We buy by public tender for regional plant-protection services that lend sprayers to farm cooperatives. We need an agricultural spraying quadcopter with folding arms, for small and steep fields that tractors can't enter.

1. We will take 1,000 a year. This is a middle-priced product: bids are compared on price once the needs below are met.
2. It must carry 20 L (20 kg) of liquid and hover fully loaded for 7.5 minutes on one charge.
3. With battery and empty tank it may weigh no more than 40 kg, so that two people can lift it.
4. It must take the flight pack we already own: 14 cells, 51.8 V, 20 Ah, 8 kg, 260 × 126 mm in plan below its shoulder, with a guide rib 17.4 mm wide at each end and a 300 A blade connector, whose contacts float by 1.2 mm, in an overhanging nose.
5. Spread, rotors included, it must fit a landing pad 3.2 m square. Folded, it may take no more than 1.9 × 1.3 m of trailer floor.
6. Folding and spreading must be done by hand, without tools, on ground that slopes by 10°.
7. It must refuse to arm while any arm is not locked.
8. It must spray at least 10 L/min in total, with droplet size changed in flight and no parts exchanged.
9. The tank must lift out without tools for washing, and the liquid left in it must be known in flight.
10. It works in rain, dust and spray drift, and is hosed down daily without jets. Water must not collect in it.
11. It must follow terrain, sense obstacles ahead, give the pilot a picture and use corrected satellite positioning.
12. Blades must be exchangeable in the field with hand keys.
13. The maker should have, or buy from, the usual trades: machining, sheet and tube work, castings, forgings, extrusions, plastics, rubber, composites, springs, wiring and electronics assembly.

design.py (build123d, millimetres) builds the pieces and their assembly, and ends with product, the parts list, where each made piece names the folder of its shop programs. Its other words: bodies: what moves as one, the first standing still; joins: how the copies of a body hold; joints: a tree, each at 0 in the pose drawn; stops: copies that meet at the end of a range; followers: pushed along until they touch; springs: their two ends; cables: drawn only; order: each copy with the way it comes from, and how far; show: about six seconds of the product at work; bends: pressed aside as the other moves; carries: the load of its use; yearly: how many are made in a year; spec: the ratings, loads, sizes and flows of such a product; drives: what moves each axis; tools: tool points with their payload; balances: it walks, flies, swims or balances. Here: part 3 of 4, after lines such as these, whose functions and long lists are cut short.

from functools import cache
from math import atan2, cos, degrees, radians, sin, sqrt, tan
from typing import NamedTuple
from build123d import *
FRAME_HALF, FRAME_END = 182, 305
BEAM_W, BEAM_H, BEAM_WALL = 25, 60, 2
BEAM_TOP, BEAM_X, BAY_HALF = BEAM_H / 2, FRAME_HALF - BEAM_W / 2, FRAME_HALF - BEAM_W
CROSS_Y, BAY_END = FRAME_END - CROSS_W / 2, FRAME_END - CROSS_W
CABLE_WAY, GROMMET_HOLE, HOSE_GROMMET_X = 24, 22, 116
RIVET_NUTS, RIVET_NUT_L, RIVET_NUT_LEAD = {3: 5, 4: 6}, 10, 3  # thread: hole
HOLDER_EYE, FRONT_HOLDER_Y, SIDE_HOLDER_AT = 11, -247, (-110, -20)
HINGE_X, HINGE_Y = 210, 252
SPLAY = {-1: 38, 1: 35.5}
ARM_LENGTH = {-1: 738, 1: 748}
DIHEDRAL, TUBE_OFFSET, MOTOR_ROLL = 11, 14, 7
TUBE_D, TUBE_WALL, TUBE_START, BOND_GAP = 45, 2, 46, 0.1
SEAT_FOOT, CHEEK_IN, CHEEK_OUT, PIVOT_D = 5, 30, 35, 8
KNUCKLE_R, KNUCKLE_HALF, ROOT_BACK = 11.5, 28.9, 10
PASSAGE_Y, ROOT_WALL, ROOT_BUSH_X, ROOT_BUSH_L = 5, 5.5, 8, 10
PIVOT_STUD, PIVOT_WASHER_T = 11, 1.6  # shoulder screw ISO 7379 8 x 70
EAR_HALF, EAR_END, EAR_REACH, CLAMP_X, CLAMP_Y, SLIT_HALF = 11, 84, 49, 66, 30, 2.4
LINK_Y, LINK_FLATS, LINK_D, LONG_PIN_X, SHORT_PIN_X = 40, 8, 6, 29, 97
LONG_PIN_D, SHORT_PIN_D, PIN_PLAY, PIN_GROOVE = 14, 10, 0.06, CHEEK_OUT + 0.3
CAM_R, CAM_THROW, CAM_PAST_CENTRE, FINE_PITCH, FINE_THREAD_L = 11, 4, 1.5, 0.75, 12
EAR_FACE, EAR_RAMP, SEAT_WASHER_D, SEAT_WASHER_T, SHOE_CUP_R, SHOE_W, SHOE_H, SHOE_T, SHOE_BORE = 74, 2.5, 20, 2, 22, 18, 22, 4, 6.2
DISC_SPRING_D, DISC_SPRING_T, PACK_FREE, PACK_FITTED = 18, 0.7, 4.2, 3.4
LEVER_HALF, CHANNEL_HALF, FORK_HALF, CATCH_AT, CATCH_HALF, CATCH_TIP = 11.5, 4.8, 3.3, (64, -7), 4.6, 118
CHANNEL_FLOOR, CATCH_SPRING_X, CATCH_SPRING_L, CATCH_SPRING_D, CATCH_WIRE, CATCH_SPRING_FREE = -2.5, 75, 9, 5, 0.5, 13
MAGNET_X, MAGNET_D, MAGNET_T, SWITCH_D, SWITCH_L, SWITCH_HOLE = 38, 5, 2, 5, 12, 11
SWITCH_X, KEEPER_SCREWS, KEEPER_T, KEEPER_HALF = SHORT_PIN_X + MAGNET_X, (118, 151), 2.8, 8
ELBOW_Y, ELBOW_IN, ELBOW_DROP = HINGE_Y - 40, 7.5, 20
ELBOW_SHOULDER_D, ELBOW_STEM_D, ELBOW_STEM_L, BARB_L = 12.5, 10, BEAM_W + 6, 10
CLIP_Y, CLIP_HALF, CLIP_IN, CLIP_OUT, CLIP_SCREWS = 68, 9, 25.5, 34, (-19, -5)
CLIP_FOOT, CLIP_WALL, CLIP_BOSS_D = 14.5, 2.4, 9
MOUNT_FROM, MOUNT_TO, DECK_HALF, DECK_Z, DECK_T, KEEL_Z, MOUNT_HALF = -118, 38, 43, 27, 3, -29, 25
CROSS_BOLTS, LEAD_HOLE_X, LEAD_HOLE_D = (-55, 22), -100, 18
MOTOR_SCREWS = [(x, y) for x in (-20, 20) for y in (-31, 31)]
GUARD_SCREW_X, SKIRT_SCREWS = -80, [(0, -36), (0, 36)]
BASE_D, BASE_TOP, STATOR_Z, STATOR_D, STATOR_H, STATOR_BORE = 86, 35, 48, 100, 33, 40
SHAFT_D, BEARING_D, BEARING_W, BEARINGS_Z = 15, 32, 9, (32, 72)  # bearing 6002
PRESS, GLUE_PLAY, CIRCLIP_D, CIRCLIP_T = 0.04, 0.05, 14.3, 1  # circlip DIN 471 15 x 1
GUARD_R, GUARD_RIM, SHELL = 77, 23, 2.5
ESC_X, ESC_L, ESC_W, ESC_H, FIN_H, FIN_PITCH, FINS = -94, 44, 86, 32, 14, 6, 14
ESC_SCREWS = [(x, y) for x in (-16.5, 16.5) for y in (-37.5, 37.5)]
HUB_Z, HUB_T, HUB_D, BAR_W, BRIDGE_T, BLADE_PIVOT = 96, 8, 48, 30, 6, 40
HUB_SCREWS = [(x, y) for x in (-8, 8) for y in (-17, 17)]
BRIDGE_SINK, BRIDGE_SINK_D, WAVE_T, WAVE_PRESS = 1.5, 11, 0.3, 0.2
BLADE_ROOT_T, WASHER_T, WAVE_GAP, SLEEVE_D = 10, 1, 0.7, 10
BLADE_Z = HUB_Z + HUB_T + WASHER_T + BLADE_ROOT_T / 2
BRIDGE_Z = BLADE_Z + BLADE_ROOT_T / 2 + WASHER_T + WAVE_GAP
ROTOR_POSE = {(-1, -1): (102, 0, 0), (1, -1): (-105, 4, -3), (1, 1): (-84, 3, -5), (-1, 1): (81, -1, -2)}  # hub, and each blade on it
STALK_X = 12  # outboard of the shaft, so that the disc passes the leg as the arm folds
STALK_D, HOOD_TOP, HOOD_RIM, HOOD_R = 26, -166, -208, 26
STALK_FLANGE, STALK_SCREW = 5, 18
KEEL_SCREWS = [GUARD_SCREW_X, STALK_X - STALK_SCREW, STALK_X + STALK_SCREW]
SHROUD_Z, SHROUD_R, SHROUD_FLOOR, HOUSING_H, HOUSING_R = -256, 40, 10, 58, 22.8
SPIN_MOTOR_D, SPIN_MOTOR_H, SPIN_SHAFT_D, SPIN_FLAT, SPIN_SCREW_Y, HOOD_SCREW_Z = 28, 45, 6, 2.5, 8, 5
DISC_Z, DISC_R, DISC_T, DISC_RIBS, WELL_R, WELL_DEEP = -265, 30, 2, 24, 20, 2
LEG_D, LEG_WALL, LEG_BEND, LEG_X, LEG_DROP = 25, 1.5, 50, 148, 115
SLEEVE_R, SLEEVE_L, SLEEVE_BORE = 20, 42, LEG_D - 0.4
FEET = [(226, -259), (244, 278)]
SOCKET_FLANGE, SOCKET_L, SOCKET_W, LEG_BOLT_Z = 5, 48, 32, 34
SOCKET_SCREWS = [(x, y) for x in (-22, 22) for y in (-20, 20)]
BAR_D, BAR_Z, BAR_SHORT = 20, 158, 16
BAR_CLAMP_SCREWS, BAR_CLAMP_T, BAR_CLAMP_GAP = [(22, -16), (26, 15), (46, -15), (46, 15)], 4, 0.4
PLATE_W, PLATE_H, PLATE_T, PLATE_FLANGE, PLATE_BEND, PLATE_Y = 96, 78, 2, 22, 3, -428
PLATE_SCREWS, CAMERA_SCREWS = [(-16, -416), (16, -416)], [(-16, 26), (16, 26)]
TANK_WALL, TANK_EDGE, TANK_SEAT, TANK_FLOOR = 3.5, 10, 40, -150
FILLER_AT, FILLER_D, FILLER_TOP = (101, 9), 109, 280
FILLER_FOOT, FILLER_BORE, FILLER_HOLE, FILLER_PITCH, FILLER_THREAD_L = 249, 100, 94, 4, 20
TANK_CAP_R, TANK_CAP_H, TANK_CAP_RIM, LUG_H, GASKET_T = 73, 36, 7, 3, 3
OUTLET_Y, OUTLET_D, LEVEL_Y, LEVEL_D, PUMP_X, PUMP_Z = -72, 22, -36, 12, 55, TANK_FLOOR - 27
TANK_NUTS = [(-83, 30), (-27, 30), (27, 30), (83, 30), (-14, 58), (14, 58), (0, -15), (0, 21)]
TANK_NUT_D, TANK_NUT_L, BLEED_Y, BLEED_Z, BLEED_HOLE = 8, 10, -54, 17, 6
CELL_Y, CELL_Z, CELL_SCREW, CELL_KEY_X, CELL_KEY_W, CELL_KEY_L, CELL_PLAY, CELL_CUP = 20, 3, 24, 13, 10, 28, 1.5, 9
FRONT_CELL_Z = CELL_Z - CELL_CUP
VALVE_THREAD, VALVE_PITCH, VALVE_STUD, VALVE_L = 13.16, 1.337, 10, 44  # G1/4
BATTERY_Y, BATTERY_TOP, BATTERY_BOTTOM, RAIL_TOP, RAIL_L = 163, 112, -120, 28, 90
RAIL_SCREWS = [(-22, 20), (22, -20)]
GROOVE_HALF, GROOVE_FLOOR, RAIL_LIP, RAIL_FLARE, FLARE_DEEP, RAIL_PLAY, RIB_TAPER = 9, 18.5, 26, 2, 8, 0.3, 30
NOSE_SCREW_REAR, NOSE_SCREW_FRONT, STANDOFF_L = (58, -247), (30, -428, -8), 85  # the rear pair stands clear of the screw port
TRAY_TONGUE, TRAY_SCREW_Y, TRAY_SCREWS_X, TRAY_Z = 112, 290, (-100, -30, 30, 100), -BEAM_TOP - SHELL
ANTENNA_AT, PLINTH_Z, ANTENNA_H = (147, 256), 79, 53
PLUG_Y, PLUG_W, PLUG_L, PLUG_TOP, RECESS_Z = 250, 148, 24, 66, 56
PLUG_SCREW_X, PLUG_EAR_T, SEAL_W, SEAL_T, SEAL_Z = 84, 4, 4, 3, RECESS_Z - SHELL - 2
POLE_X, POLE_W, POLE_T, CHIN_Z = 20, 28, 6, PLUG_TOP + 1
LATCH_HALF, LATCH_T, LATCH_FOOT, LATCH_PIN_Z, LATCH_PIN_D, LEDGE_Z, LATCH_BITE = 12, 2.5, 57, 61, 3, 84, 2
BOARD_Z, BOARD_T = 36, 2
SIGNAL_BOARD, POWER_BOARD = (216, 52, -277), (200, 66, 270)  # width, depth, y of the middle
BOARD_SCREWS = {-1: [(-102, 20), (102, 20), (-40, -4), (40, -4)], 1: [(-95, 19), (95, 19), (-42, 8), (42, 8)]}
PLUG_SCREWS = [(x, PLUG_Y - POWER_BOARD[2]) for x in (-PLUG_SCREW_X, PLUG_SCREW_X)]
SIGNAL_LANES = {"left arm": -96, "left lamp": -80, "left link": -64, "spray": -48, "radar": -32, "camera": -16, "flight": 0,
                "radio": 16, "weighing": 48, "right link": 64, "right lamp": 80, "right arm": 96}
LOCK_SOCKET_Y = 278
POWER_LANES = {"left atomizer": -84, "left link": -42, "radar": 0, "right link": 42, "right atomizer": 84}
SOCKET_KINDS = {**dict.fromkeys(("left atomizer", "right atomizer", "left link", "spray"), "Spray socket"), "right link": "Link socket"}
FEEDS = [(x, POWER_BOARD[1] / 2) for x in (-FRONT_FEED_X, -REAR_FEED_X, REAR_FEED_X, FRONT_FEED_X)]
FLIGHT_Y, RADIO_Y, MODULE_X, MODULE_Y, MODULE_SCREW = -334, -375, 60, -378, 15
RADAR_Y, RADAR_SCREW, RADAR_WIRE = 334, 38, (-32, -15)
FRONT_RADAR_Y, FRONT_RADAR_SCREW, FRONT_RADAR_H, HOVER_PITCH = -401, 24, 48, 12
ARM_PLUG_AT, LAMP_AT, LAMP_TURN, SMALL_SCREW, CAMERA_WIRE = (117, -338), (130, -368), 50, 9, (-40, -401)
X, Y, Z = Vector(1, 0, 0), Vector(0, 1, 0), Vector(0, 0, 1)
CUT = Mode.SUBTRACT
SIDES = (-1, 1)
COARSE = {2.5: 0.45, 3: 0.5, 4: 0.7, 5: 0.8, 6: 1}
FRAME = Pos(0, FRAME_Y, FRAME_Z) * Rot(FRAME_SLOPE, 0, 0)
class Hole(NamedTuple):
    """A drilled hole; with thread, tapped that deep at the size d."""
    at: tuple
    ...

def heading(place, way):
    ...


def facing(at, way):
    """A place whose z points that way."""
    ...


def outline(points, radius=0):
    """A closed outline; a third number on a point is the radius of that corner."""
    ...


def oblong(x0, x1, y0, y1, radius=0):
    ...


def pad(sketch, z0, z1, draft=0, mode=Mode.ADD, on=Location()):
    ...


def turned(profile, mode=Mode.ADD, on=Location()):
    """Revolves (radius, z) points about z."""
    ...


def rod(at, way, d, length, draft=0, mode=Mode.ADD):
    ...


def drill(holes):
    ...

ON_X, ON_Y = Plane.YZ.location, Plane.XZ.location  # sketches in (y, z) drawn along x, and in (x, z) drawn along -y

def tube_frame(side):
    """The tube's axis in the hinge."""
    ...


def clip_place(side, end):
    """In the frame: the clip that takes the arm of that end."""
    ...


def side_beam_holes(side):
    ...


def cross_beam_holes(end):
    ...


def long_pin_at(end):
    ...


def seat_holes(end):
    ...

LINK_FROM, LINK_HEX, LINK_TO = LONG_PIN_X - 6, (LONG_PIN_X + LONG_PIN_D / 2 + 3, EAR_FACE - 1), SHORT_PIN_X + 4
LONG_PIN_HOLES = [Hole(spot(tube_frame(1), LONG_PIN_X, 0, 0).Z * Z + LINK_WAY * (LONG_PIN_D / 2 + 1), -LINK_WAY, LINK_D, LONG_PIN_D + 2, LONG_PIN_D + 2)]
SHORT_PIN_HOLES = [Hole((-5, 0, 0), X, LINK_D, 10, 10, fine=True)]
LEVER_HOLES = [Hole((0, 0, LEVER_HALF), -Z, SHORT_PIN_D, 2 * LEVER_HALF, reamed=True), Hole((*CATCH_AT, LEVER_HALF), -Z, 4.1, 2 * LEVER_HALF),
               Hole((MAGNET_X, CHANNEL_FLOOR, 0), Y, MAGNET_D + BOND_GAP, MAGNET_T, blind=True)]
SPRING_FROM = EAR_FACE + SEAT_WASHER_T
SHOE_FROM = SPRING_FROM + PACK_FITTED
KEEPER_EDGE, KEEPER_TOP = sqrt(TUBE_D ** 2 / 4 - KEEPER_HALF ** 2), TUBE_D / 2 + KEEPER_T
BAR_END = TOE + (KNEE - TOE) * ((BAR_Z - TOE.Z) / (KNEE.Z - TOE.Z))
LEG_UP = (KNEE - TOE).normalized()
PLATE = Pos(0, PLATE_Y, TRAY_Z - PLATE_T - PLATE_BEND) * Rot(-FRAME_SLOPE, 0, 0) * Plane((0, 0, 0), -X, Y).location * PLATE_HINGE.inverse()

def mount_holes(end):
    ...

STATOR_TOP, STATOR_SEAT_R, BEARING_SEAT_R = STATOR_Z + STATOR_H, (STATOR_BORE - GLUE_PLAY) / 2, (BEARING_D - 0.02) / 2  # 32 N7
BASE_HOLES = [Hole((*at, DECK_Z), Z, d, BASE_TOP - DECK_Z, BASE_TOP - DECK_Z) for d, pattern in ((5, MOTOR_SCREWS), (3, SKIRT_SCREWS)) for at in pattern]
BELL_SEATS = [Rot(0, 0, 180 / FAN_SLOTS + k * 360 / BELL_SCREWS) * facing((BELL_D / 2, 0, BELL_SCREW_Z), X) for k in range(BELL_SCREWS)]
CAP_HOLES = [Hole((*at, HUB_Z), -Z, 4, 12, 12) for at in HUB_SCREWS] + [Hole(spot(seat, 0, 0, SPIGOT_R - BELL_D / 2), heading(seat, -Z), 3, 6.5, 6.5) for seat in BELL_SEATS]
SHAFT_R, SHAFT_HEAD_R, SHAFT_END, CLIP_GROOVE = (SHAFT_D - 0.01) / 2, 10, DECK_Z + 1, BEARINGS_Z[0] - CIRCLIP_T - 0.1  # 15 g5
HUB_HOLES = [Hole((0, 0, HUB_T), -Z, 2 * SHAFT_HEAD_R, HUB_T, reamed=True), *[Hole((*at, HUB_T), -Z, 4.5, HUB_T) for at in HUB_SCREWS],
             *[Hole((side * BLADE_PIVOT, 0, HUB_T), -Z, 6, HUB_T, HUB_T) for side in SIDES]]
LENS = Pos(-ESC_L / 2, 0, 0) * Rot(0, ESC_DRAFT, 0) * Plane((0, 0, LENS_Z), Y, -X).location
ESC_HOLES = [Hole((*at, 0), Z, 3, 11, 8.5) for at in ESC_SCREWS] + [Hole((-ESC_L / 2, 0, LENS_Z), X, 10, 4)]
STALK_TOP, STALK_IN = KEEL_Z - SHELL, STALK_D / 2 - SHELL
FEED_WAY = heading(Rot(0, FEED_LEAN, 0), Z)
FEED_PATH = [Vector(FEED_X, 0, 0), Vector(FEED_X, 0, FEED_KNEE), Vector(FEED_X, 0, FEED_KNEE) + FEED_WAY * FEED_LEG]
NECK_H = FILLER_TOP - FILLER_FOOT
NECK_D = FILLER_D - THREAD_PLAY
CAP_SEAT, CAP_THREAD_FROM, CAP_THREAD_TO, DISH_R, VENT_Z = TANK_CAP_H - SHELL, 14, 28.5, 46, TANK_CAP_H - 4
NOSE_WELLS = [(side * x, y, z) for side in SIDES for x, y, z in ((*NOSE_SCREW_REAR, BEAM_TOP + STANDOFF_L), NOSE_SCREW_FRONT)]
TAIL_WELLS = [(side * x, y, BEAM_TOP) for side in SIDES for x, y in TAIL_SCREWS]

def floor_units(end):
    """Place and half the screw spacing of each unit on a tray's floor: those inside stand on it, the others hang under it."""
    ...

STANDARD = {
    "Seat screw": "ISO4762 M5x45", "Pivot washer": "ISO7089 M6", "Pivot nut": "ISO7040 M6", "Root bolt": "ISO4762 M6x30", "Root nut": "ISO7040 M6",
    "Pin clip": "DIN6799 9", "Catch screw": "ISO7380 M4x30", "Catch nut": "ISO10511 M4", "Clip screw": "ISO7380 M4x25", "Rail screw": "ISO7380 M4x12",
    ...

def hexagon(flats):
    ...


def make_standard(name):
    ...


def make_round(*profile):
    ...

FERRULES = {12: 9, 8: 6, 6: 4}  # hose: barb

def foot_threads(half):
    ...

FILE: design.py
def make_load_cell():
    """Shear beam, fixed at both ends; its weighed middle carries the tank on a tapered key"""
    seat, key = TANK_SEAT - CELL_Z, oblong(CELL_KEY_X - CELL_KEY_W / 2, CELL_KEY_X + CELL_KEY_W / 2, -CELL_KEY_L / 2, CELL_KEY_L / 2)
    with BuildPart() as cell:
        pad(oblong(0, 12, -32, 32), -10, 10)
        pad(oblong(0, 22, -CELL_KEY_L / 2, CELL_KEY_L / 2, 2), -10, seat - 11)
        pad(key, seat - 11, seat + CELL_CUP - 3)
        pad(key, seat + CELL_CUP - 3, seat + CELL_CUP, 20)
        drill([Hole((0, side * CELL_SCREW, 0), X, 4.5, 12) for side in SIDES])
    return cell.part


def make_hose_elbow():
    """Reduces 12 to 8; its stem passes through the side beam, and its shoulder bears on the inner wall."""
    with BuildPart() as elbow:
        pad(oblong(-7, 7, -7, 7, 3), 0, 14, on=ON_X)
        rod((0, 0, 0), -X, ELBOW_SHOULDER_D, BEAM_W - BEAM_WALL)
        rod((0, 0, 0), -X, ELBOW_STEM_D, ELBOW_STEM_L)
        rod((0, 0, 0), -X, FERRULES[8], ELBOW_STEM_L + BARB_L)
        rod((ELBOW_IN, 0, 0), -Z, FERRULES[12], ELBOW_DROP)
        drill([Hole((ELBOW_IN, 0, 3), -Z, 7, ELBOW_DROP + 3), Hole((ELBOW_IN, 0, 0), -X, 4.8, ELBOW_IN + ELBOW_STEM_L + BARB_L)])
    return elbow.part


def make_standoff(length=STANDOFF_L):
    with BuildPart() as standoff:
        pad(hexagon(7), 0, length)
        rod((0, 0, 0), -Z, 4, RIVET_NUT_L)
        rod((0, 0, length), -Z, 4, 12, mode=CUT)
    return standoff.part


CAMERA_AXIS = (0, -16, 38)  # on the nose plate


def make_camera_mount():
    with BuildPart() as mount:
        pad(oblong(-28, 28, 12, 40, 3), PLATE_T, 50)
        for side in SIDES:
            pad(oblong(-26, 20, 26, 50, 8), side * 18.2, side * 28, on=ON_X)
        rod(Vector(CAMERA_AXIS) - X * 24, X, 8.1, 48, mode=CUT)
        drill([Hole((*at, PLATE_T), Z, 3, 7, 7) for at in CAMERA_SCREWS])
    return mount.part


def make_camera_head():
    with BuildPart() as head:
        rod((-18, 0, 0), X, 30, 36)
        rod((-23, 0, 0), X, 8, 46)
        rod((0, 0, 0), -Z, 16, 20)
    return head.part


PUMP_FOOT, PUMP_OUTLET = TANK_FLOOR - 1 - PUMP_Z, -36


def make_pump():
    """Magnet-coupled pump along y: inlet, head with its outlet elbow and a bleed port at the top, and motor"""
    with BuildPart() as pump:
        turned([(0, 30), (4.5, 30), (4.5, 12), (24, 12, 4), (24, -18), (21, -18), (21, -84, 3), (0, -84)], on=ON_Y)
        pad(oblong(-34, 34, 22, 38, 4), PUMP_FOOT - 3, PUMP_FOOT)
        pad(oblong(-10, 10, 22, 38), 15, PUMP_FOOT)
        rod((0, -2, 0), -Z, 14, 7 - PUMP_OUTLET)
        rod((0, -2, PUMP_OUTLET), Y, 9, 30)
        rod((0, -12, BLEED_Z), -Y, FERRULES[6], BARB_L)
        drill([Hole((0, -7, BLEED_Z), -Y, 2.5, BARB_L + 5)])
        drill([Hole((0, -30, 0), Y, 7, 24), Hole((0, -8, 0), Y, 38, 12), Hole((0, 4, 0), Y, 12.1, 12), Hole((0, -2, 0), -Z, 8, 4 - PUMP_OUTLET), Hole((0, -2, PUMP_OUTLET), Y, 7, 30)])
        drill([Hole((x - PUMP_X, y, PUMP_FOOT), -Z, 5.5, 3) for x, y in TANK_NUTS[2:4]])
    return pump.part


def make_impeller():
    with BuildPart() as impeller:
        turned([(0, -15.9), (6, -15.9), (6, -3.9), (17, -3.9), (17, -2), (0, -2)], on=ON_Y)
        for angle in range(0, 360, 60):
            pad(oblong(5, 16, 1, 2.5), -2, 7.8, on=ON_Y * Rot(0, 0, angle))
    return impeller.part


METER_OUT, METER_IN = (144, 110, -206), 94


def make_flow_meter():
    """Two channels, each ending in a hose coupling at the side."""
    x, y, z = METER_OUT
    with BuildPart() as meter:
        pad(oblong(-72, 72, METER_IN, y + 14, 5), PUMP_Z + PUMP_OUTLET - 10, TANK_FLOOR - 1)
        pad(oblong(-22, 22, 50, y, 3), TANK_FLOOR - 4, TANK_FLOOR - 1)
        rod((-x, y, z), X, 14, 2 * x)
        for side in SIDES:
            inlet = (side * PUMP_X, METER_IN, PUMP_Z + PUMP_OUTLET)
            rod((side * x, y - 12, z), Y, 22, 28)
            drill([Hole(inlet, Y, VALVE_THREAD, y - METER_IN + 2), Hole((side * PUMP_X, y, z + 6), -Z, 12, 19),
                   Hole((side * PUMP_X, y, z), X * side, 8, x - PUMP_X), Hole((side * x, y - 6, z), Y, 9, 22)])
        drill([Hole((*at, TANK_FLOOR - 1), -Z, 5.5, 3) for at in TANK_NUTS[4:6]])
    return meter.part


def make_check_valve():
    """Stud, hexagon and hose barb"""
    with BuildPart() as valve:
        pad(hexagon(19), 0, VALVE_L - 16)
        rod((0, 0, 0), -Z, VALVE_THREAD, VALVE_STUD)
        rod((0, 0, 0), Z, 9, VALVE_L)
        rod((0, 0, VALVE_L), -Z, 7, VALVE_L + VALVE_STUD, mode=CUT)
    return valve.part


def make_tank_outlet():
    """Spin-welded sump fitting with a barb for each pump"""
    drop = PUMP_Z - TANK_FLOOR
    with BuildPart() as outlet:
        turned([(0, TANK_WALL), (OUTLET_D / 2, TANK_WALL), (OUTLET_D / 2, 0), (20, 0), (20, -4), (14, -4), (14, drop - 10), (0, drop - 10)])
        rod((-PUMP_X - 8, 0, drop), X, 15, 2 * PUMP_X + 16)
        for side in SIDES:
            rod((side * PUMP_X, 0, drop), Y, 9, 24)
        drill([Hole((0, 0, TANK_WALL), -Z, 17, 10 - drop), Hole((-PUMP_X - 5, 0, drop), X, 10, 2 * PUMP_X + 10), *[Hole((side * PUMP_X, 0, drop), Y, 7, 24) for side in SIDES]])
    return outlet.part


BLEED_REACH = 18


def make_bleed_fitting():
    """Spin-welded elbow through which a pump's air rises into the tank; its orifice passes 0.5 L/min at 2 bar"""
    drop = PUMP_Z + BLEED_Z - TANK_FLOOR
    with BuildPart() as fitting:
        turned([(0, TANK_WALL), (BLEED_HOLE / 2, TANK_WALL), (BLEED_HOLE / 2, 0), (8, 0), (8, -3), (4.5, -3), (4.5, drop - 4), (0, drop - 4)])
        rod((0, 0, drop), Y, FERRULES[6], BLEED_REACH)
        drill([Hole((0, 0, TANK_WALL), -Z, 1, 2), Hole((0, 0, TANK_WALL - 1), -Z, 3, TANK_WALL + 1 - drop), Hole((0, 0, drop), Y, 2.5, BLEED_REACH)])
    return fitting.part


def make_tank_adapter():
    with BuildPart() as adapter:
        pad(oblong(-8, 8, -22, 28, 4), -3, 0)
        pad(oblong(-18, 18, -8, 14, 3), -24, 0)
        drill([Hole((*at, 0), -Z, 5.5, 3) for at in TANK_NUTS[6:]])
    return adapter.part


def make_pivot_bush():
    return make_round((4.04, -7), (5.02, -7), (5.02, 0), (7.5, 0), (7.5, 0.4), (6.5, 1), (4.04, 1))


def make_arm_switch():
    return make_round((0, 0), (SWITCH_D / 2, 0), (SWITCH_D / 2, SWITCH_L, 0.5), (0, SWITCH_L))


def make_grommet(hole=GROMMET_HOLE):
    r, bore, back = hole / 2, hole / 3, -BEAM_WALL - 1.5
    return make_round((bore, back), (r + 1.5, back), (r + 1.5, -BEAM_WALL), (r, -BEAM_WALL), (r, 0), (r + 2, 0), (r + 2, 2), (bore, 2))


def make_cable_holder():
    with BuildPart() as holder:
        pad(oblong(-8, 8, -8, 8, 2), 0, 2)
        pad(outline([(-5.5, 0), (5.5, 0), (5.5, HOLDER_EYE + 5.5, 5), (-5.5, HOLDER_EYE + 5.5, 5)]), -2, 2, on=ON_Y)
        rod((0, -2, HOLDER_EYE), Y, 7, 4, mode=CUT)
    return holder.part


def make_cable_sleeve():
    r = CABLE_WAY / 2
    return make_round((r - 1, -BEAM_W), (r, -BEAM_W), (r, SEAT_FOOT), (r - 1, SEAT_FOOT))


def make_rtk_antenna():
    return make_round((0, -11), (6, -11), (6, 0), (20, 0), (17.5, ANTENNA_H, 3), (0, ANTENNA_H))


def make_atomizer_motor():
    with BuildPart() as motor:
        rod((0, 0, 0), Z, SPIN_MOTOR_D, SPIN_MOTOR_H)
        drill([Hole((0, 0, 0), Z, SPIN_SHAFT_D + 0.1, SPIN_MOTOR_H - 4), *[Hole((0, side * SPIN_SCREW_Y, 0), Z, 2.5, 5, 5) for side in SIDES]])
    return motor.part


SPIN_SHOULDER, SPIN_STUD = DISC_Z + DISC_T - SHROUD_Z - SHROUD_FLOOR - SHELL, 8


def make_atomizer_shaft():
    with BuildPart() as shaft:
        rod((0, 0, SPIN_SHOULDER), Z, SPIN_SHAFT_D, SPIN_MOTOR_H - 4.1 - SPIN_SHOULDER)
        pad(oblong(SPIN_FLAT, 4, -3, 3), SPIN_SHOULDER, SPIN_SHOULDER + 11, mode=CUT)
        rod((0, 0, SPIN_SHOULDER), -Z, 4, SPIN_STUD)
    return shaft.part


def make_level_switch():
    return make_round((0, -14), (9, -14), (9, 0), (LEVEL_D / 2, 0), (LEVEL_D / 2, 4), (LEVEL_D / 2 + 0.4, 4), (4, 8), (4, 30), (0, 30))


def make_rivet_nut(size):
    r, sleeve = size / 2, RIVET_NUTS[size] / 2
    return make_round((r, -RIVET_NUT_L), (sleeve - 0.4, -RIVET_NUT_L), (sleeve, 0.4 - RIVET_NUT_L), (sleeve, 0), (r + 0.1, 0), (r + 0.1, -RIVET_NUT_LEAD), (r, -RIVET_NUT_LEAD))


def make_tank_nut():
    """Set in a blind boss, so that the wetted wall stays closed; its knurl is left out"""
    r = (TANK_NUT_D + PRESS) / 2
    return make_round((0, -TANK_NUT_L), (r - 0.7, -TANK_NUT_L), (r, 0.7 - TANK_NUT_L), (r, 0), (5.5, 0), (5.5, 1), (2.5, 1), (2.5, 1 - TANK_NUT_L), (0, 1 - TANK_NUT_L))

def make_filler_strainer():
    return make_round((0, -70), (40, -70), (46.5, 0), (49.5, 0), (49.7, NECK_H - 0.3), (49, NECK_H - 0.3), (48.5, 1), (45.6, 1), (39, -69), (0, -69))


def make_vent_valve():
    """Lets air in as the tank empties; its lips are drawn open"""
    return make_round((1.5, -9), (2, -9), (3.6, -SHELL), (3, -SHELL), (3, 0), (8, 0), (7, 4, 2), (1.5, 4))


# ---------------------------------------------------------------- places

CORNERS = list(ROTOR_POSE)  # (side, end)
ARMS = [f"{'rear' if end > 0 else 'front'} {'right' if side > 0 else 'left'}" for side, end in CORNERS]
HAND, END = {-1: "Left", 1: "Right"}, {-1: "Front", 1: "Rear"}
OVER = Rot(180, 0, 0)
PLACES, BODIES, WHERE, CRIMPS = {}, {"frame": []}, {}, []


def place(name, where, body="frame"):
    """Adds a copy, and gives its name."""
    PLACES.setdefault(name, []).append(where)
    copy = f"{name}-{len(PLACES[name])}"
    BODIES.setdefault(body, []).append(copy)
    WHERE[copy] = where
    return copy


def put(name, places, way=Z, travel=30, body="frame"):
    """Adds copies, and gives the steps that bring them in from that way of their own."""
    steps = {}
    for where in places if isinstance(places, list) else [places]:
        start = tuple(round(v, 6) + 0.0 for v in heading(where, way))
        steps.setdefault(start, {"put": [], "from": list(start), "travel": travel})["put"].append(place(name, where, body))
    return list(steps.values())


def screws(name, places, body="frame"):
    return put(name, places, Z, float(STANDARD[name].split("x")[1]) + 2, body)


def bolts(bolt, nut, places, grip, body="frame"):
    return screws(bolt, places, body) + put(nut, [where * Pos(0, 0, -grip) * OVER for where in places], Z, 12, body)


def ferrule(hose, fitting, tip, way, body="frame"):
    """Crimps a hose on the barb that ends at tip on the last copy of a fitting."""
    copy = f"{fitting}-{len(PLACES[fitting])}"
    steps = put(f"Hose ferrule {hose}", WHERE[copy] * facing(Vector(tip) - way * BARB_L, way), Z, BARB_L + 1, body)
    CRIMPS.append([*steps[0]["put"], copy, "crimp"])
    return steps


def together(*steps):
    """The parts of one bought unit go in as one."""
    return [{**steps[0][0], "put": [copy for step in steps for copy in step[0]["put"]]}]


def group(name, steps, start, travel):
    return [{"group": name, "steps": steps}, {"put": [f"@{name}"], "from": list(start), "travel": travel}]


def corner_place(side, end):
    return FRAME * Pos(side * HINGE_X, end * HINGE_Y, 0) * Plane((0, 0, 0), X * side, Z * side * end).location


def upright(side, end):
    """Turns a place on a hinge that stands on its head the right way up."""
    return Rot(90 - 90 * side * end, 0, 0)


def hinge_place(side, end):
    return corner_place(side, end) * Rot(0, 0, SPLAY[end])


def arm_place(side, end):
    return hinge_place(side, end) * tube_frame(side)


def head_place(side, end):
    return arm_place(side, end) * Pos(ARM_LENGTH[end], 0, 0) * upright(side, end) * Rot(-side * MOTOR_ROLL, 0, 0)


def board_place(end):
    return FRAME * Pos(0, (POWER_BOARD if end > 0 else SIGNAL_BOARD)[2], BOARD_Z)


def socket_kind(lane):
    """Sockets that carry 52 V have housings of their own, which no 12 V plug enters."""
    return SOCKET_KINDS.get(lane, "Signal socket")


def sockets(end):
    """Name and place on the board of each small socket."""
    width, depth, middle = POWER_BOARD if end > 0 else SIGNAL_BOARD
    edge = {name: Pos(x, end * depth / 2, BOARD_T) * Rot(0, 0, 90 - 90 * end) for name, x in (POWER_LANES if end > 0 else SIGNAL_LANES).items()}
    return edge | {f"{HAND[side].lower()} lock": Pos(side * width / 2, end * LOCK_SOCKET_Y - middle, BOARD_T) * Rot(0, 0, -90 * side) for side in SIDES}


UP = heading(FRAME, Z)


def wall_fittings(beam, holes):
    """Fills a beam's holes, by their size and depth."""
    fittings = {"Grommet": (GROMMET_HOLE, BEAM_WALL), "Cable sleeve": (CABLE_WAY, BEAM_W),
                **{f"Rivet nut M{size}": (d, BEAM_WALL) for size, d in RIVET_NUTS.items()}}
    return [step for name, size in fittings.items() for step in put(name, [beam * facing(hole.at, -hole.way) for hole in holes if (hole.d, hole.depth) == size])]


def frame_steps():
    steps = []
    for end in SIDES:
        beam = FRAME * Pos(0, end * CROSS_Y, 0)
        steps += put(f"{END[end]} cross beam", beam) + wall_fittings(beam, cross_beam_holes(end))
    for side in SIDES:
        beam = FRAME * Pos(side * BEAM_X, 0, 0)
        steps += put(f"{HAND[side]} side beam", beam, X * side) + wall_fittings(beam, side_beam_holes(side))
    for side, end in CORNERS:
        seat, clip = corner_place(side, end), FRAME * clip_place(side, end)
        steps += put(f"{END[end]} hinge seat", seat, X)
        steps += screws("Seat screw", [seat * facing(Vector(hole.at) + X * SEAT_FOOT, X) for hole in seat_holes(end)[3:]])
        steps += put("Arm clip", clip, X) + screws("Clip screw", [clip * facing((CLIP_FOOT, y, 0), X) for y in CLIP_SCREWS]) + put("Clip liner", clip, Z, 20)
        socket = FRAME * Pos(side * LEG_X, end * CROSS_Y, -BEAM_TOP) * OVER
        steps += put("Leg socket", socket) + screws("Socket screw", [socket * Pos(*at, SOCKET_FLANGE) for at in SOCKET_SCREWS])
    inner = {side: FRAME * Pos(side * BAY_HALF, 0, 0) * Rot(0, 0, 90 + 90 * side) for side in SIDES}
    for cell in [*[inner[side] * Pos(0, -side * CELL_Y, CELL_Z) for side in SIDES], FRAME * Pos(0, -BAY_END, FRONT_CELL_Z) * Rot(0, 0, 90)]:
        steps += put("Load cell", cell, X) + screws("Cell screw", [cell * facing((12, y * CELL_SCREW, 0), X) for y in SIDES])
    for side in SIDES:
        rail = inner[side] * Pos(0, -side * BATTERY_Y, 0)
        steps += put("Battery rail", rail, X)
        steps.append({"put": [place("Rail screw", rail * facing((2.5, *at), X)) for at in RAIL_SCREWS], "path": [list(heading(rail, X * 40)), list(UP * 80)]})
        elbow = FRAME * Pos(side * FRAME_HALF, ELBOW_Y, 0) * Rot(0, 0, 90 - 90 * side)
        steps += put("Hose elbow", elbow, X, 45) + put("Elbow nut", elbow * facing(X * -BEAM_W, -X), Z, 20)
        steps += ferrule(12, "Hose elbow", (ELBOW_IN, 0, -ELBOW_DROP), -Z) + ferrule(8, "Hose elbow", X * -(ELBOW_STEM_L + BARB_L), -X)
        steps += put("Cable holder", [FRAME * Pos(side * BAY_HALF, *SIDE_HOLDER_AT) * Rot(0, -90 * side, 0), FRAME * Pos(side * MODULE_X, FRONT_HOLDER_Y, -BEAM_TOP) * OVER])
    return steps


def gear_steps():
    steps, tees = [], []
    for side in SIDES:
        steps += put(f"{HAND[side]} landing loop", Location(), X * side)
        steps += [{"put": [place("Foot sleeve", facing((side * x, y, SLEEVE_R), Y))], "along": f"{HAND[side]} landing loop-1"} for x, y in FEET]
        tee = Plane((side * BAR_END.X, BAR_END.Y, BAR_Z), X * -side, (X * -side).cross(LEG_UP)).location
        tees += put("Right tee half", tee) + put("Left tee half", tee * Rot(0, 180, 0))
        way = 1 if heading(tee, Z).Y < 0 else -1
        tees += bolts("Tee screw", "Tee nut", [tee * Pos(*at, way * BAR_CLAMP_T) * Rot(90 - 90 * way, 0, 0) for at in BAR_CLAMP_SCREWS], 2 * BAR_CLAMP_T)
    steps += put("Crossbar", Pos(0, BAR_END.Y, BAR_Z), -Y) + tees
    heads = [FRAME * facing((side * LEG_X, end * (CROSS_Y + SOCKET_W / 2), -BEAM_TOP - LEG_BOLT_Z), Y * end) for side, end in CORNERS]
    return group("landing gear", steps, -UP, 60) + bolts("Leg bolt", "Leg nut", heads, SOCKET_W)


def electronics_steps(end):
    board, name = board_place(end), "Tail" if end > 0 else "Nose"
    filled = put("Power board" if end > 0 else "Signal board", board)
    for kind in ("Signal socket", "Spray socket", "Link socket"):
        filled += put(kind, [board * at for lane, at in sockets(end).items() if socket_kind(lane) == kind])
    tray = put(f"{name} tray", FRAME)
    if end > 0:
        filled += put("Power socket", [board * Pos(*at, BOARD_T) for at in FEEDS])
        filled += together(put("Battery plug", FRAME * Pos(0, PLUG_Y, BOARD_Z + BOARD_T)), put("Plug latch", FRAME * Pos(0, PLUG_Y, 0), body="battery latch"))
        filled += put("Plug seal", FRAME * Pos(0, PLUG_Y, SEAL_Z), Z, 50)
    for unit, copies in floor_units(end).items():
        for at, half in copies:
            tray += put(unit, FRAME * at) + screws("Unit screw", [FRAME * at * Pos(side * half, 0, -SHELL) * OVER for side in SIDES])
    if end < 0:
        plate = FRAME * PLATE
        tray += put("Cover insert", [FRAME * Pos(well) for well in NOSE_WELLS[1::2]])
        tray += put("Damper pad", FRAME * Pos(0, FLIGHT_Y, -BEAM_TOP)) + put("Flight controller", FRAME * Pos(0, FLIGHT_Y, 3 - BEAM_TOP))
        tray += put("Nose plate", plate, -Y) + bolts("Plate screw", "Plate nut", [FRAME * Pos(*at, TRAY_Z - PLATE_T) * OVER for at in PLATE_SCREWS], SHELL + PLATE_T)
        tray += together(put("Camera mount", plate), put("Camera head", plate * Pos(CAMERA_AXIS), body="camera"))
        tray += screws("Camera screw", [plate * Pos(*at, 0) * OVER for at in CAMERA_SCREWS])
    ears = PLUG_SCREWS * (end > 0)
    steps = put("Board spacer", [board * Pos(*at, BEAM_TOP - BOARD_Z) for at in BOARD_SCREWS[end]]) + put("Plug spacer", [board * Pos(*at, BEAM_TOP - BOARD_Z) for at in ears])
    steps += group(f"{name.lower()} board", filled, UP, 30) + screws("Plug screw", [board * Pos(*at, BOARD_T + PLUG_EAR_T) for at in ears])
    steps += screws("Board screw", [board * Pos(*at, BOARD_T) for at in BOARD_SCREWS[end]]) + group(f"{name.lower()} tray", tray, heading(FRAME, Y * end), 60)
    return steps + screws("Tray screw", [FRAME * Pos(x, end * TRAY_SCREW_Y, TRAY_Z) * OVER for x in TRAY_SCREWS_X])


def cover_steps():
    posts = [FRAME * Pos(side * ANTENNA_AT[0], ANTENNA_AT[1], PLINTH_Z) for side in SIDES]
    tail = put("Tail cover", FRAME) + put("RTK antenna", posts) + put("Antenna nut", [post * Pos(0, 0, -SHELL) * OVER for post in posts])
    steps = put("Standoff", [FRAME * Pos(x, y, BEAM_TOP) for x, y, _ in NOSE_WELLS[::2]]) + put("Nose cover", FRAME, Z, 130) + group("tail cover", tail, UP, 90)
    return steps + screws("Cover screw", [FRAME * Pos(x, y, z + SHELL) for x, y, z in NOSE_WELLS + TAIL_WELLS])


def motor_steps(name, head, turn):
    arm, rotor = f"{name} arm", f"{name} rotor"
    steps = put("Motor base", head, body=arm)
    for z, way in zip(BEARINGS_Z, (-Z, Z)):
        steps += together(put("Bearing outer ring", head * Pos(0, 0, z), way, 20, arm), put("Bearing inner ring", head * Pos(0, 0, z), way, 20, rotor))
    steps += put("Motor skirt", head, Z, 60, arm) + screws("Skirt screw", [head * Pos(*at, BASE_TOP + SHELL) for at in SKIRT_SCREWS], arm)
    steps += put("Stator", head * Pos(0, 0, STATOR_Z), Z, 45, arm)
    steps += put("Bearing spring", head * Pos(0, 0, STATOR_TOP), body=rotor)
    cap = head * Rot(0, 0, turn)
    bell = put("Motor cap", cap, body=rotor) + put("Motor shaft", head, Z, 75, rotor) + put("Magnet bell", cap, -Z, 70, rotor)
    bell += screws("Bell screw", [cap * seat for seat in BELL_SEATS], rotor)
    steps += group(f"{name} bell", bell, heading(head, Z), 65)
    return steps + put("Shaft clip", head * Pos(0, 0, CLIP_GROOVE + 0.05), -Z, 10, rotor)


def atomizer_steps(name, head):
    arm, disc, housing, hood = f"{name} arm", f"{name} disc", head * Pos(0, 0, SHROUD_Z), head * Pos(0, 0, HOOD_RIM)
    motor = housing * Pos(0, 0, SHROUD_FLOOR + SHELL)
    cup = put("Atomizer housing", housing, body=arm) + together(put("Atomizer motor", motor, Z, 70, arm), put("Atomizer shaft", motor, Z, 70, disc))
    cup += screws("Atomizer screw", [housing * Pos(0, side * SPIN_SCREW_Y, SHROUD_FLOOR) * OVER for side in SIDES], arm)
    cup += put("Feed tube", housing, Z, 70, arm) + ferrule(8, "Feed tube", FEED_PATH[2], FEED_WAY, arm)
    cup += put("Atomizer disc", head * Pos(0, 0, DISC_Z), -Z, 30, disc) + put("Disc nut", head * Pos(0, 0, DISC_Z) * OVER, Z, 12, disc)
    steps = put("Stalk", head, -Z, 15, arm)
    for side in SIDES:
        screw = place("Stalk screw", head * Pos(side * STALK_SCREW, 0, STALK_TOP - STALK_FLANGE) * OVER, arm)
        steps.append({"put": [screw], "path": [list(heading(head, Z * -20)), list(heading(head, Y * 50))]})
    steps += group(f"{name} atomizer", cup, heading(head, -Z), 20)
    return steps + screws("Hood screw", [hood * facing((0, side * (HOOD_R - 0.1), HOOD_SCREW_Z), Y * side) for side in SIDES], arm)


def tube_steps(arm, side, end):
    keeper = arm_place(side, end) * Rot(-90, 0, 0)
    steps = put(f"{END[end]} {HAND[side].lower()} arm tube", head_place(side, end), body=arm)
    steps += put("Rivet nut M3", [keeper * Pos(x, 0, TUBE_D / 2 - 0.15) for x in KEEPER_SCREWS], body=arm)
    saddle = put("Lock keeper", keeper, body=arm) + put("Arm switch", keeper * Pos(SWITCH_X, 0, TUBE_D / 2), -Z, 20, arm)
    return steps + group(f"{arm} keeper", saddle, heading(keeper, Z), 10) + screws("Keeper screw", [keeper * Pos(x, 0, KEEPER_TOP) for x in KEEPER_SCREWS], arm)


def arm_steps(name, side, end):
    arm, hinge, tube, head = f"{name} arm", hinge_place(side, end), arm_place(side, end), head_place(side, end)
    esc = head * Pos(ESC_X, 0, DECK_Z)
    steps = put(f"{HAND[side]} arm root", hinge, body=arm) + put("Pivot bush", [hinge * turn * Pos(0, 0, KNUCKLE_HALF) for turn in (Location(), OVER)], Z, 20, arm)
    steps += put("Root bush", tube * Pos(ROOT_BUSH_X, PASSAGE_Y, 0) * ON_X, Z, 100, arm)
    steps += group(f"{arm} tube", tube_steps(arm, side, end), heading(tube, X), 60)
    steps += bolts("Root bolt", "Root nut", [tube * Pos(CLAMP_X, y * CLAMP_Y, 0) * upright(side, end) * Pos(0, 0, EAR_HALF) for y in SIDES], 2 * EAR_HALF, arm)
    steps += put(f"{END[end]} motor mount", head, X, 165, arm)
    steps += put("Lead bush", [head * Pos(LEAD_HOLE_X, 0, DECK_Z) * OVER] + [head * Pos(STALK_X, 0, KEEL_Z)] * (end > 0), -Z, 15, arm)
    steps += group(f"{name} motor", motor_steps(name, head, ROTOR_POSE[side, end][0]), heading(head, Z), 20)
    steps += screws("Motor screw", [head * Pos(*at, DECK_Z - DECK_T) * OVER for at in MOTOR_SCREWS], arm)
    case = put("ESC case", esc, body=arm) + put("ESC power stage", esc * Pos(0, 0, ESC_H - SHELL) * OVER, Z, 35, arm)
    case += put("Status lens", esc * LENS, heading(LENS.inverse(), -X), 10, arm)
    steps += group(f"{name} ESC", case, heading(head, Z), 80) + screws("ESC screw", [esc * Pos(*at, -DECK_T) * OVER for at in ESC_SCREWS], arm)
    steps += bolts("Mount bolt", "Mount nut", [head * facing((x, -side * MOUNT_HALF, 0), Y * -side) for x in CROSS_BOLTS], 2 * MOUNT_HALF, arm)
    steps += put("Motor guard", head, -Z, 60, arm) + screws("Guard screw", [head * Pos(x, 0, KEEL_Z - SHELL) * OVER for x in (KEEL_SCREWS if end < 0 else [GUARD_SCREW_X])], arm)
    steps += atomizer_steps(name, head * Pos(STALK_X, 0, 0)) if end > 0 else []
    pivot = hinge * upright(side, end)
    under = pivot * Pos(0, 0, -CHEEK_OUT) * OVER
    steps = group(arm, steps, heading(hinge, X), 70) + put("Pivot bolt", pivot * Pos(0, 0, CHEEK_OUT), Z, 85)
    return steps + put("Pivot washer", under, Z, 15) + put("Pivot nut", under * Pos(0, 0, PIVOT_WASHER_T), Z, 12)


def lock_steps(name, side, end):
    link, lever = f"{name} link", f"{name} lever"
    pin = corner_place(side, end) * Pos(*long_pin_at(end), 0) * Rot(0, 0, SPLAY[end]) * Rot(90 - 90 * side, 0, 0)
    line = arm_place(side, end) * Pos(0, LINK_Y, 0)
    cam = line * Pos(SHORT_PIN_X, 0, 0)
    steps = put("Long pin", pin, Z * end, 80, link) + put("Pin clip", [pin * turn * Pos(0, 0, PIN_GROOVE + 0.02) * Rot(0, 0, 180) for turn in (Location(), OVER)], -X, 15, link)
    steps += put("Lock link", line * ON_X, Z, 70, link)
    steps += put("Seat washer", line * Pos(EAR_FACE, 0, 0) * ON_X, body=f"{name} washer") + put("Lock spring", line * Pos(SPRING_FROM, 0, 0) * ON_X, body=f"{name} washer")
    steps += put("Cam shoe", line * Pos(SHOE_FROM, 0, 0) * ON_X, body=f"{name} shoe")
    handle = put("Lock lever", cam, body=lever) + put("Short pin", cam, body=link) + put("Arm magnet", cam * facing(LEVER_HOLES[2].at, Y), -Z, 20, lever)
    handle += put("Catch spring", cam * facing((CATCH_SPRING_X, CHANNEL_FLOOR, 0), -Y), Z, 15, lever) + put("Lever catch", cam, -Y, 25, f"{name} catch")
    handle += bolts("Catch screw", "Catch nut", [cam * Pos(*CATCH_AT, 0) * upright(side, end) * Pos(0, 0, LEVER_HALF)], 2 * LEVER_HALF, lever)
    return steps + group(lever, handle, heading(cam, X), 20)


def rotor_steps(name, side, end):
    rotor, (turn, *lags) = f"{name} rotor", ROTOR_POSE[side, end]
    hub = head_place(side, end) * Rot(0, 0, turn)
    pivots = [hub * Rot(0, 0, angle) * Pos(BLADE_PIVOT, 0, 0) for angle in (0, 180)]
    steps = put("Hub plate", hub * Pos(0, 0, HUB_Z), body=rotor) + screws("Hub screw", [hub * Pos(*at, HUB_Z + HUB_T) for at in HUB_SCREWS], rotor)
    for piece in ("Blade sleeve", "Blade washer"):
        steps += put(piece, [pivot * Pos(0, 0, HUB_Z + HUB_T) for pivot in pivots], body=rotor)
    for pivot, lag, letter in zip(pivots, lags, "AB"):
        steps += put("CCW blade" if side == end else "CW blade", pivot * Pos(0, 0, BLADE_Z) * Rot(0, 0, lag), body=f"{name} blade {letter}")
    for piece, z in (("Blade washer", BRIDGE_Z - WAVE_GAP - WASHER_T), ("Blade spring", BRIDGE_Z - WAVE_GAP)):
        steps += put(piece, [pivot * Pos(0, 0, z) for pivot in pivots], body=rotor)
    steps += put("Blade bridge", hub * Pos(0, 0, BRIDGE_Z), body=rotor)
    return steps + screws("Blade screw", [pivot * Pos(0, 0, BRIDGE_Z + BRIDGE_T - BRIDGE_SINK) for pivot in pivots], rotor)


def tank_steps():
    floor, neck = FRAME * Pos(0, 0, TANK_FLOOR), FRAME * Pos(*FILLER_AT, FILLER_TOP)
    cap = neck * Pos(0, 0, 0.85 * GASKET_T + SHELL - CAP_SEAT)
    steps = put("Tank", FRAME) + put("Tank nut", [floor * Pos(*at, 0) * OVER for at in TANK_NUTS]) + put("Filler neck", FRAME * Pos(*FILLER_AT, FILLER_FOOT))
    for side in SIDES:
        steps += put("Bleed fitting", floor * Pos(side * PUMP_X, BLEED_Y, 0), -Z) + ferrule(6, "Bleed fitting", (0, BLEED_REACH, PUMP_Z + BLEED_Z - TANK_FLOOR), Y)
    steps += put("Tank outlet", floor * Pos(0, OUTLET_Y, 0), -Z) + put("Level switch", floor * Pos(0, LEVEL_Y, 0), -Z, 40)
    for side in SIDES:
        pump = FRAME * Pos(side * PUMP_X, 0, PUMP_Z)
        steps += together(put("Pump", pump, -Z), put("Impeller", pump, -Z, body=f"{HAND[side].lower()} impeller"))
        steps += ferrule(12, "Tank outlet", (side * PUMP_X, 24, PUMP_Z - TANK_FLOOR), Y) + ferrule(12, "Pump", (0, -30, 0), -Y) + ferrule(12, "Pump", (0, 28, PUMP_OUTLET), Y)
        steps += ferrule(6, "Pump", (0, -12 - BARB_L, BLEED_Z), -Y)
    meter = put("Flow meter", FRAME)
    for side in SIDES:
        meter += put("Check valve", FRAME * facing((side * PUMP_X, METER_IN, PUMP_Z + PUMP_OUTLET), -Y)) + ferrule(12, "Check valve", Z * VALVE_L, Z)
    steps += group("meter", meter, -UP, 80) + put("Tank adapter", floor * Pos(0, 0, -1), -Z) + screws("Tank screw", [floor * Pos(*at, -4) * OVER for at in TANK_NUTS])
    lid = put("Tank cap", cap) + put("Cap dish", cap, -Z, 40) + put("Cap gasket", neck, -Z, 40) + put("Vent valve", cap * Pos(0, 0, VENT_Z))
    steps += put("Filler strainer", FRAME * Pos(*FILLER_AT, FILLER_FOOT), Z, 110) + group("cap", lid, UP, 40)
    return group("tank", steps, UP, 420)


ORDER = frame_steps() + gear_steps()
for arm_name, corner in zip(ARMS, CORNERS):
    ORDER += arm_steps(arm_name, *corner) + lock_steps(arm_name, *corner)
ORDER += electronics_steps(-1) + electronics_steps(1) + cover_steps()
for arm_name, corner in zip(ARMS, CORNERS):
    ORDER += rotor_steps(arm_name, *corner)
ORDER += tank_steps()
ORDER += together(put("Battery", FRAME * Pos(0, BATTERY_Y, 0), Z, 260), put("Battery contact", [FRAME * Pos(side * POLE_X, PLUG_Y, CHIN_Z) for side in SIDES]))
ORDER[-1]["aside"] = {"Plug latch-1": list(heading(FRAME, Y * (LATCH_BITE + RAIL_PLAY)))}


def copies(name, piece=None):
    return [where * (piece or make_standard(STANDARD[name])) for where in PLACES[name]]


# ---------------------------------------------------------------- list of pieces

BLACK_METAL, ANODISED, BLACK_PLASTIC, COVER_GREY = "#1c1d20 paint", "black anodised", "#1b1c1f plastic", "#9a9fa4 plastic"
MADE = [
    ("aluminium 6063-T6", ANODISED, ["Left side beam", "Right side beam", "Front cross beam", "Rear cross beam", "Battery rail", "Crossbar", "Front motor mount", "Rear motor mount"]),
    ("aluminium A380", BLACK_METAL, ["Front hinge seat", "Rear hinge seat", "Left arm root", "Right arm root", "Lock lever", "ESC case", "Atomizer housing"]),
    ("aluminium 6061-T6", BLACK_METAL, ["Left landing loop", "Right landing loop"]),
    ("aluminium 6061-T6", ANODISED, ["Motor base"]),
    ("aluminium 6061-T6", "#34373d anodised", ["Motor cap"]),
    ("aluminium 7075-T6", ANODISED, ["Hub plate", "Blade bridge"]),
    ("aluminium 5052-H32", ANODISED, ["Nose plate"]),
    ("stainless steel 303", "stainless steel", ["Motor shaft"]),
    ("stainless steel 316", "stainless steel", ["Feed tube"]),
    ("alloy steel 42CrMo4", "black zinc flake", ["Lock link", "Long pin"]),
    ("alloy steel 42CrMo4", "zinc steel", ["Short pin"]),
    ("PA6-GF30", BLACK_PLASTIC, ["Leg socket", "Left tee half", "Right tee half", "Motor guard", "Motor skirt", "Stalk", "Lever catch", "Lock keeper", "Nose tray", "Tail tray"]),
    ("PA6-GF30", "#44474e plastic", ["CCW blade", "CW blade"]),
    ("PA6", BLACK_PLASTIC, ["Arm clip"]),
    ("acetal (POM)", BLACK_PLASTIC, ["Atomizer disc"]),
    ("ASA", COVER_GREY, ["Nose cover", "Tail cover"]),
    ("PC", "#e6e9ee plastic", ["Status lens"]),
    ("HDPE", "#dcdcda plastic", ["Tank", "Filler neck"]),
    ("PP", "#26282e plastic", ["Tank cap", "Cap dish"]),
    ("rubber EPDM", "black rubber", ["Foot sleeve"]),
    ("foam", "black rubber", ["Plug seal"]),
    ("phosphor bronze", "bronze", ["Cam shoe"]),
    ("stainless steel 304", "stainless steel", ["Catch spring"]),
    ("rubber EPDM", "grey rubber", ["Clip liner"]),
    ("FR4", "black plastic", ["Signal board", "Power board"])]


def thread(d, start, finish, male=False, pitch=None):
    return {"male": male, "d": d, "pitch": pitch or COARSE[d], "from": list(start), "to": list(finish)}


def tapped(holes):
    return [thread(hole.d, hole.at, Vector(hole.at) + hole.way * hole.thread, pitch=hole.pitch) for hole in holes if hole.thread]


def bought(name, grams, material="PA6-GF30", finish=BLACK_PLASTIC, threads=()):
    return {"bought": name, "grams": grams, "material": material, "finish": finish, **({"threads": list(threads)} if threads else {})}


MOTOR = "frameless outrunner motor kit 100 x 33, 55 rpm/V, 52 V 4000 W peak"
SPIN_MOTOR = "sealed brushless motor 28 x 45 with driver, 52 V 320 W, 16000 rpm"
PUMP = "magnet-coupled impeller pump with brushless motor and bleed port, 52 V 80 W, 6.5 L/min at 2 bar"
BATTERY = "lithium battery pack 14S 51.8 V 20 Ah with protection (BMS), thermistor, fuse and power switch"
BATTERY_PLUG = "blade battery connector 300 A with guide blocks, flange, bolting ears and sprung latch"
CAMERA = "FPV camera with tilt servo, 12 V 3 W"
PIECES = {name: {"folder": name.lower().replace(" ", "_"), "material": material, "finish": finish} for material, finish, names in MADE for name in names}
PIECES |= {name: {"bought": size, "finish": {"INSERT": "brass", "DIN6799": "blackened steel"}.get(size.split()[0], "stainless steel")} for name, size in STANDARD.items()}
for piece_name in ("Hub screw", "Mount bolt", "Seat screw", "Clip screw"):
    PIECES[piece_name]["finish"] = "blackened steel"
PIECES |= {
    **{f"{END[end]} {HAND[side].lower()} arm tube": bought(f"carbon fibre tube 45 x 41 x {ARM_LENGTH[end] - TUBE_START + MOUNT_TO}, drilled {HAND[side].lower()}", 300, "carbon fibre", "#3a3b3f plastic")
       for side, end in CORNERS},
    **{f"Hose ferrule {hose}": bought(f"crimped hose clamp ferrule {hose}", hose / 8, "stainless steel 304", "stainless steel") for hose in FERRULES},
    "Hose elbow": bought("reducing bulkhead hose elbow 12 to 8, M10 x 1", 9, "PP", threads=[thread(ELBOW_STEM_D, X * (4 - BEAM_W), X * -ELBOW_STEM_L, True, 1)]),
    "Pivot bolt": bought("shoulder screw ISO 7379 8 x 70, M6, 12.9, zinc flake", 35, "alloy steel 42CrMo4", "zinc steel", [thread(6, Z * -2 * CHEEK_OUT, Z * -(2 * CHEEK_OUT + PIVOT_STUD), True)]),
    "Seat washer": bought("hardened washer 6.2 x 20 x 2", 4, "stainless steel 420", "blackened steel"),
    "Lock spring": bought(f"disc spring pack DIN 2093, 2 x 2 discs 18 x 6.2 x 0.7, free length {PACK_FREE}", 5, "stainless spring steel 301", "blackened steel"),
    "Blade spring": bought("wave spring washer 10.5 x 20 x 0.3, free height 1.2, 120 N at 0.7", 0.6, "stainless spring steel 301", "stainless steel") | {"flexible": True},
    "Bearing spring": bought("wave spring washer 15.3 x 20 x 0.3, free height 1.6, 45 N at 1", 0.3, "stainless spring steel 301", "stainless steel") | {"flexible": True},
    **{f"Rivet nut M{size}": bought(f"flush knurled rivet nut M{size}", 1, "stainless steel 304", "stainless steel", [thread(size, Z * -RIVET_NUT_LEAD, Z * -RIVET_NUT_L)]) for size in RIVET_NUTS},
    "Stator": bought(MOTOR, 820, "electrical steel M270-35A", "copper"),
    "Magnet bell": bought(MOTOR, 420, "mild steel S235", BLACK_METAL),
    "Bearing inner ring": {"bought": "BEARING 6002"},
    "Bearing outer ring": {"bought": "BEARING 6002"},
    "ESC power stage": bought("potted FOC speed controller with status light and plugs for lead and phases, 52 V, 70 A continuous, 200 A peak, CAN", 90, "aluminium 6061-T6"),
    "Blade sleeve": bought("spacer sleeve 6.2 x 10 x 12.7", 5, "stainless steel 304", "stainless steel"),
    "Blade washer": bought("PTFE-faced stainless thrust washer 10.2 x 28 x 1", 4, "stainless steel 304", "grey plastic"),
    "Pivot bush": bought("flanged bronze bush 8 x 10 x 8", 3, "phosphor bronze", "brass"),
    "Shaft clip": bought("circlip DIN 471 15 x 1", 0.7, "spring steel", "blackened steel"),
    "Arm switch": bought("potted Hall switch 5 x 12, 12 V, switches at 4", 0.6),
    "Grommet": bought("cable grommet 22 x 14.7", 2, "rubber EPDM", "black rubber"),
    "Root bush": bought("rubber cable bush 24 x 22 x 10", 1, "rubber EPDM", "black rubber"),
    "Cable sleeve": bought("rubber cable bush 24 x 22 x 30", 2, "rubber EPDM", "black rubber"),
    "Lead bush": bought("rubber cable bush 18 x 15 x 9", 1, "rubber EPDM", "black rubber"),
    "Cable holder": bought("self-adhesive cable tie mount with tie", 1, "PA6"),
    "Load cell": bought("load cell 25 kg, 5 V", 70, "aluminium 6061-T6", "aluminium"),
    "Standoff": bought(f"hexagon spacer M4 x {STANDOFF_L}, male and female", 9, "aluminium 6061-T6", "aluminium",
                       [thread(4, (0, 0, 0), Z * -RIVET_NUT_L, True), thread(4, Z * STANDOFF_L, Z * (STANDOFF_L - 12))]),
    "Plug spacer": bought("spacer 4.3 x 9 x 6", 1, "aluminium 6061-T6", "aluminium"),
    "Board spacer": bought("nylon spacer 3.2 x 7 x 6", 0.3, "PA6"),
    "Signal socket": bought("sealed 4-way board connector with plug, 5 A", 2),
    "Spray socket": bought("sealed wide 4-way board connector with plug, 10 A", 3, finish="orange plastic"),
    "Link socket": bought("sealed 6-way board connector with plug, 5 A", 3),
    "Power socket": bought("2 + 2-way power connector with plug, 100 A", 18, finish="yellow plastic"),
    "Battery plug": bought(BATTERY_PLUG, 150),
    "Plug latch": bought(BATTERY_PLUG, 11, "aluminium A380", BLACK_METAL),
    "Arm plug": bought("2 + 2-way power connector pair with foot, 100 A", 30, finish="yellow plastic", threads=tapped(foot_threads(SMALL_SCREW))),
    "Battery": bought(BATTERY, 8000, "PC-ABS", "#a5a39e plastic"),
    "Battery contact": bought(BATTERY, 6, "phosphor bronze", "copper") | {"flexible": True},
    "Flight controller": bought("flight controller with IMU, compass and barometer, 12 V 5 W", 90, "aluminium 6061-T6", BLACK_METAL),
    "Damper pad": bought("self-adhesive damping foam 50 x 44 x 3", 2, "foam"),
    "Radio": bought("radio link with video input and RTK receiver, 12 V 4 W", 55, "aluminium 6061-T6", BLACK_METAL, tapped(foot_threads(MODULE_SCREW))),
    "Spray controller": bought("spray control module, 52 V 2 W", 50, threads=tapped(foot_threads(MODULE_SCREW))),
    "Weighing unit": bought("three-channel weighing module, 12 V 1 W", 40, threads=tapped(foot_threads(MODULE_SCREW))),
    "Radar": bought("77 GHz radar sensor, 12 V 3 W", 110, threads=tapped(foot_threads(RADAR_SCREW))),
    "Obstacle radar": bought("77 GHz forward radar sensor, 12 V 3 W", 70, threads=tapped(foot_threads(FRONT_RADAR_SCREW))),
    "Lamp": bought("LED work lamp, 12 V 5 W", 45, "aluminium A380", BLACK_METAL, tapped(foot_threads(SMALL_SCREW))),
    "Camera mount": bought(CAMERA, 60, threads=[thread(3, (*at, PLATE_T), (*at, PLATE_T + 7)) for at in CAMERA_SCREWS]),
    "Camera head": bought(CAMERA, 30),
    "RTK antenna": bought("helical RTK antenna with M12 stud", 35, "ASA", COVER_GREY, [thread(12, (0, 0, 0), Z * -11, True, 1)]),
    "Link antenna": bought("2.4 GHz dipole antenna with screw foot and coaxial lead, 2 dBi", 12, "ASA", threads=tapped(foot_threads(SMALL_SCREW))),
    "Atomizer motor": bought(SPIN_MOTOR, 110, "aluminium 6061-T6", BLACK_METAL, [thread(2.5, (0, side * SPIN_SCREW_Y, 0), (0, side * SPIN_SCREW_Y, 5)) for side in SIDES]),
    "Atomizer shaft": bought(SPIN_MOTOR, 12, "stainless steel 316", "stainless steel", [thread(4, Z * SPIN_SHOULDER, Z * (SPIN_SHOULDER - SPIN_STUD), True)]),
    "Pump": bought(PUMP, 260, "PP-GF30"),
    "Impeller": bought(PUMP, 20, "PP-GF30"),
    "Flow meter": bought("two-channel flow meter with hose couplings, 12 V", 170, "PP-GF30", threads=[
        thread(VALVE_THREAD, *[(side * PUMP_X, y, PUMP_Z + PUMP_OUTLET) for y in (METER_IN, METER_IN + VALVE_STUD + 2)], pitch=VALVE_PITCH) for side in SIDES]),

    "Check valve": bought("anti-drip check valve G1/4 with hose barb, opens at 0.2 bar", 12, "PP", threads=[thread(VALVE_THREAD, (0, 0, 0), Z * -VALVE_STUD, True, VALVE_PITCH)]),
    "Tank outlet": bought("spin-weld tank outlet with strainer and two 12 mm barbs", 35, "HDPE"),
    "Level switch": bought("push-in liquid level sensor with sealing grommet, 12 V", 12, "PP"),
    "Tank adapter": bought("sealed junction box for the tank's leads", 35),
    "Tank nut": bought("flanged knurled heat-set insert M5", 3, "stainless steel 316", "stainless steel", [thread(5, Z, Z * (1 - TANK_NUT_L))]),
    "Bleed fitting": bought("spin-weld elbow with 6 mm barb and 1 mm orifice", 2, "HDPE"),
    "Filler strainer": bought("filler basket strainer 100", 45, "PP"),
    "Cap gasket": bought("flat gasket 96 x 104 x 3", 5, "rubber FKM", "black rubber"),
    "Vent valve": bought("push-in duckbill vent valve 6", 1, "silicone", "grey rubber")}
THREADS = {
    **{f"{HAND[side]} side beam": tapped(side_beam_holes(side)) for side in SIDES},
    **{f"{END[end]} {name}": tapped(holes(end)) for end in SIDES for name, holes in (("cross beam", cross_beam_holes), ("hinge seat", seat_holes), ("motor mount", mount_holes))},
    "Long pin": tapped(LONG_PIN_HOLES), "Short pin": tapped(SHORT_PIN_HOLES), "Motor base": tapped(BASE_HOLES), "Motor cap": tapped(CAP_HOLES),
    "Hub plate": tapped(HUB_HOLES), "ESC case": tapped(ESC_HOLES),
    "Lock link": [thread(LINK_D, Z * LINK_FROM, Z * LINK_HEX[0], True), thread(LINK_D, Z * (LINK_TO - FINE_THREAD_L), Z * LINK_TO, True, FINE_PITCH)],
    "Filler neck": [thread(NECK_D, Z * (NECK_H - FILLER_THREAD_L), Z * NECK_H, True, FILLER_PITCH)],
    "Tank cap": [thread(FILLER_D, Z * CAP_THREAD_FROM, Z * CAP_THREAD_TO, pitch=FILLER_PITCH)]}
for piece_name, listed in THREADS.items():
    PIECES[piece_name]["threads"] = listed


# ---------------------------------------------------------------- joins and joints

def every(name, body=None):
    """The copies of a piece, or those of them on one body."""
    return [copy for copy in (BODIES[body] if body else WHERE) if copy.rpartition("-")[0].endswith(name)]


def joined(first, second, how):
    """Joins each copy of the first piece to the nearest of the second."""
    return [[copy, min(every(second), key=lambda other: (WHERE[other].position - WHERE[copy].position).length), how] for copy in every(first)]


def wall_under(copy):
    for name in ARMS:
        if copy in BODIES[f"{name} arm"]:
            return every("arm tube", f"{name} arm")[0]
    x, y, _ = (FRAME.inverse() * WHERE[copy]).position
    return f"{HAND[SIDES[x > 0]]} side beam-1" if abs(x) > BAY_HALF - 1 else f"{END[SIDES[y > 0]]} cross beam-1"
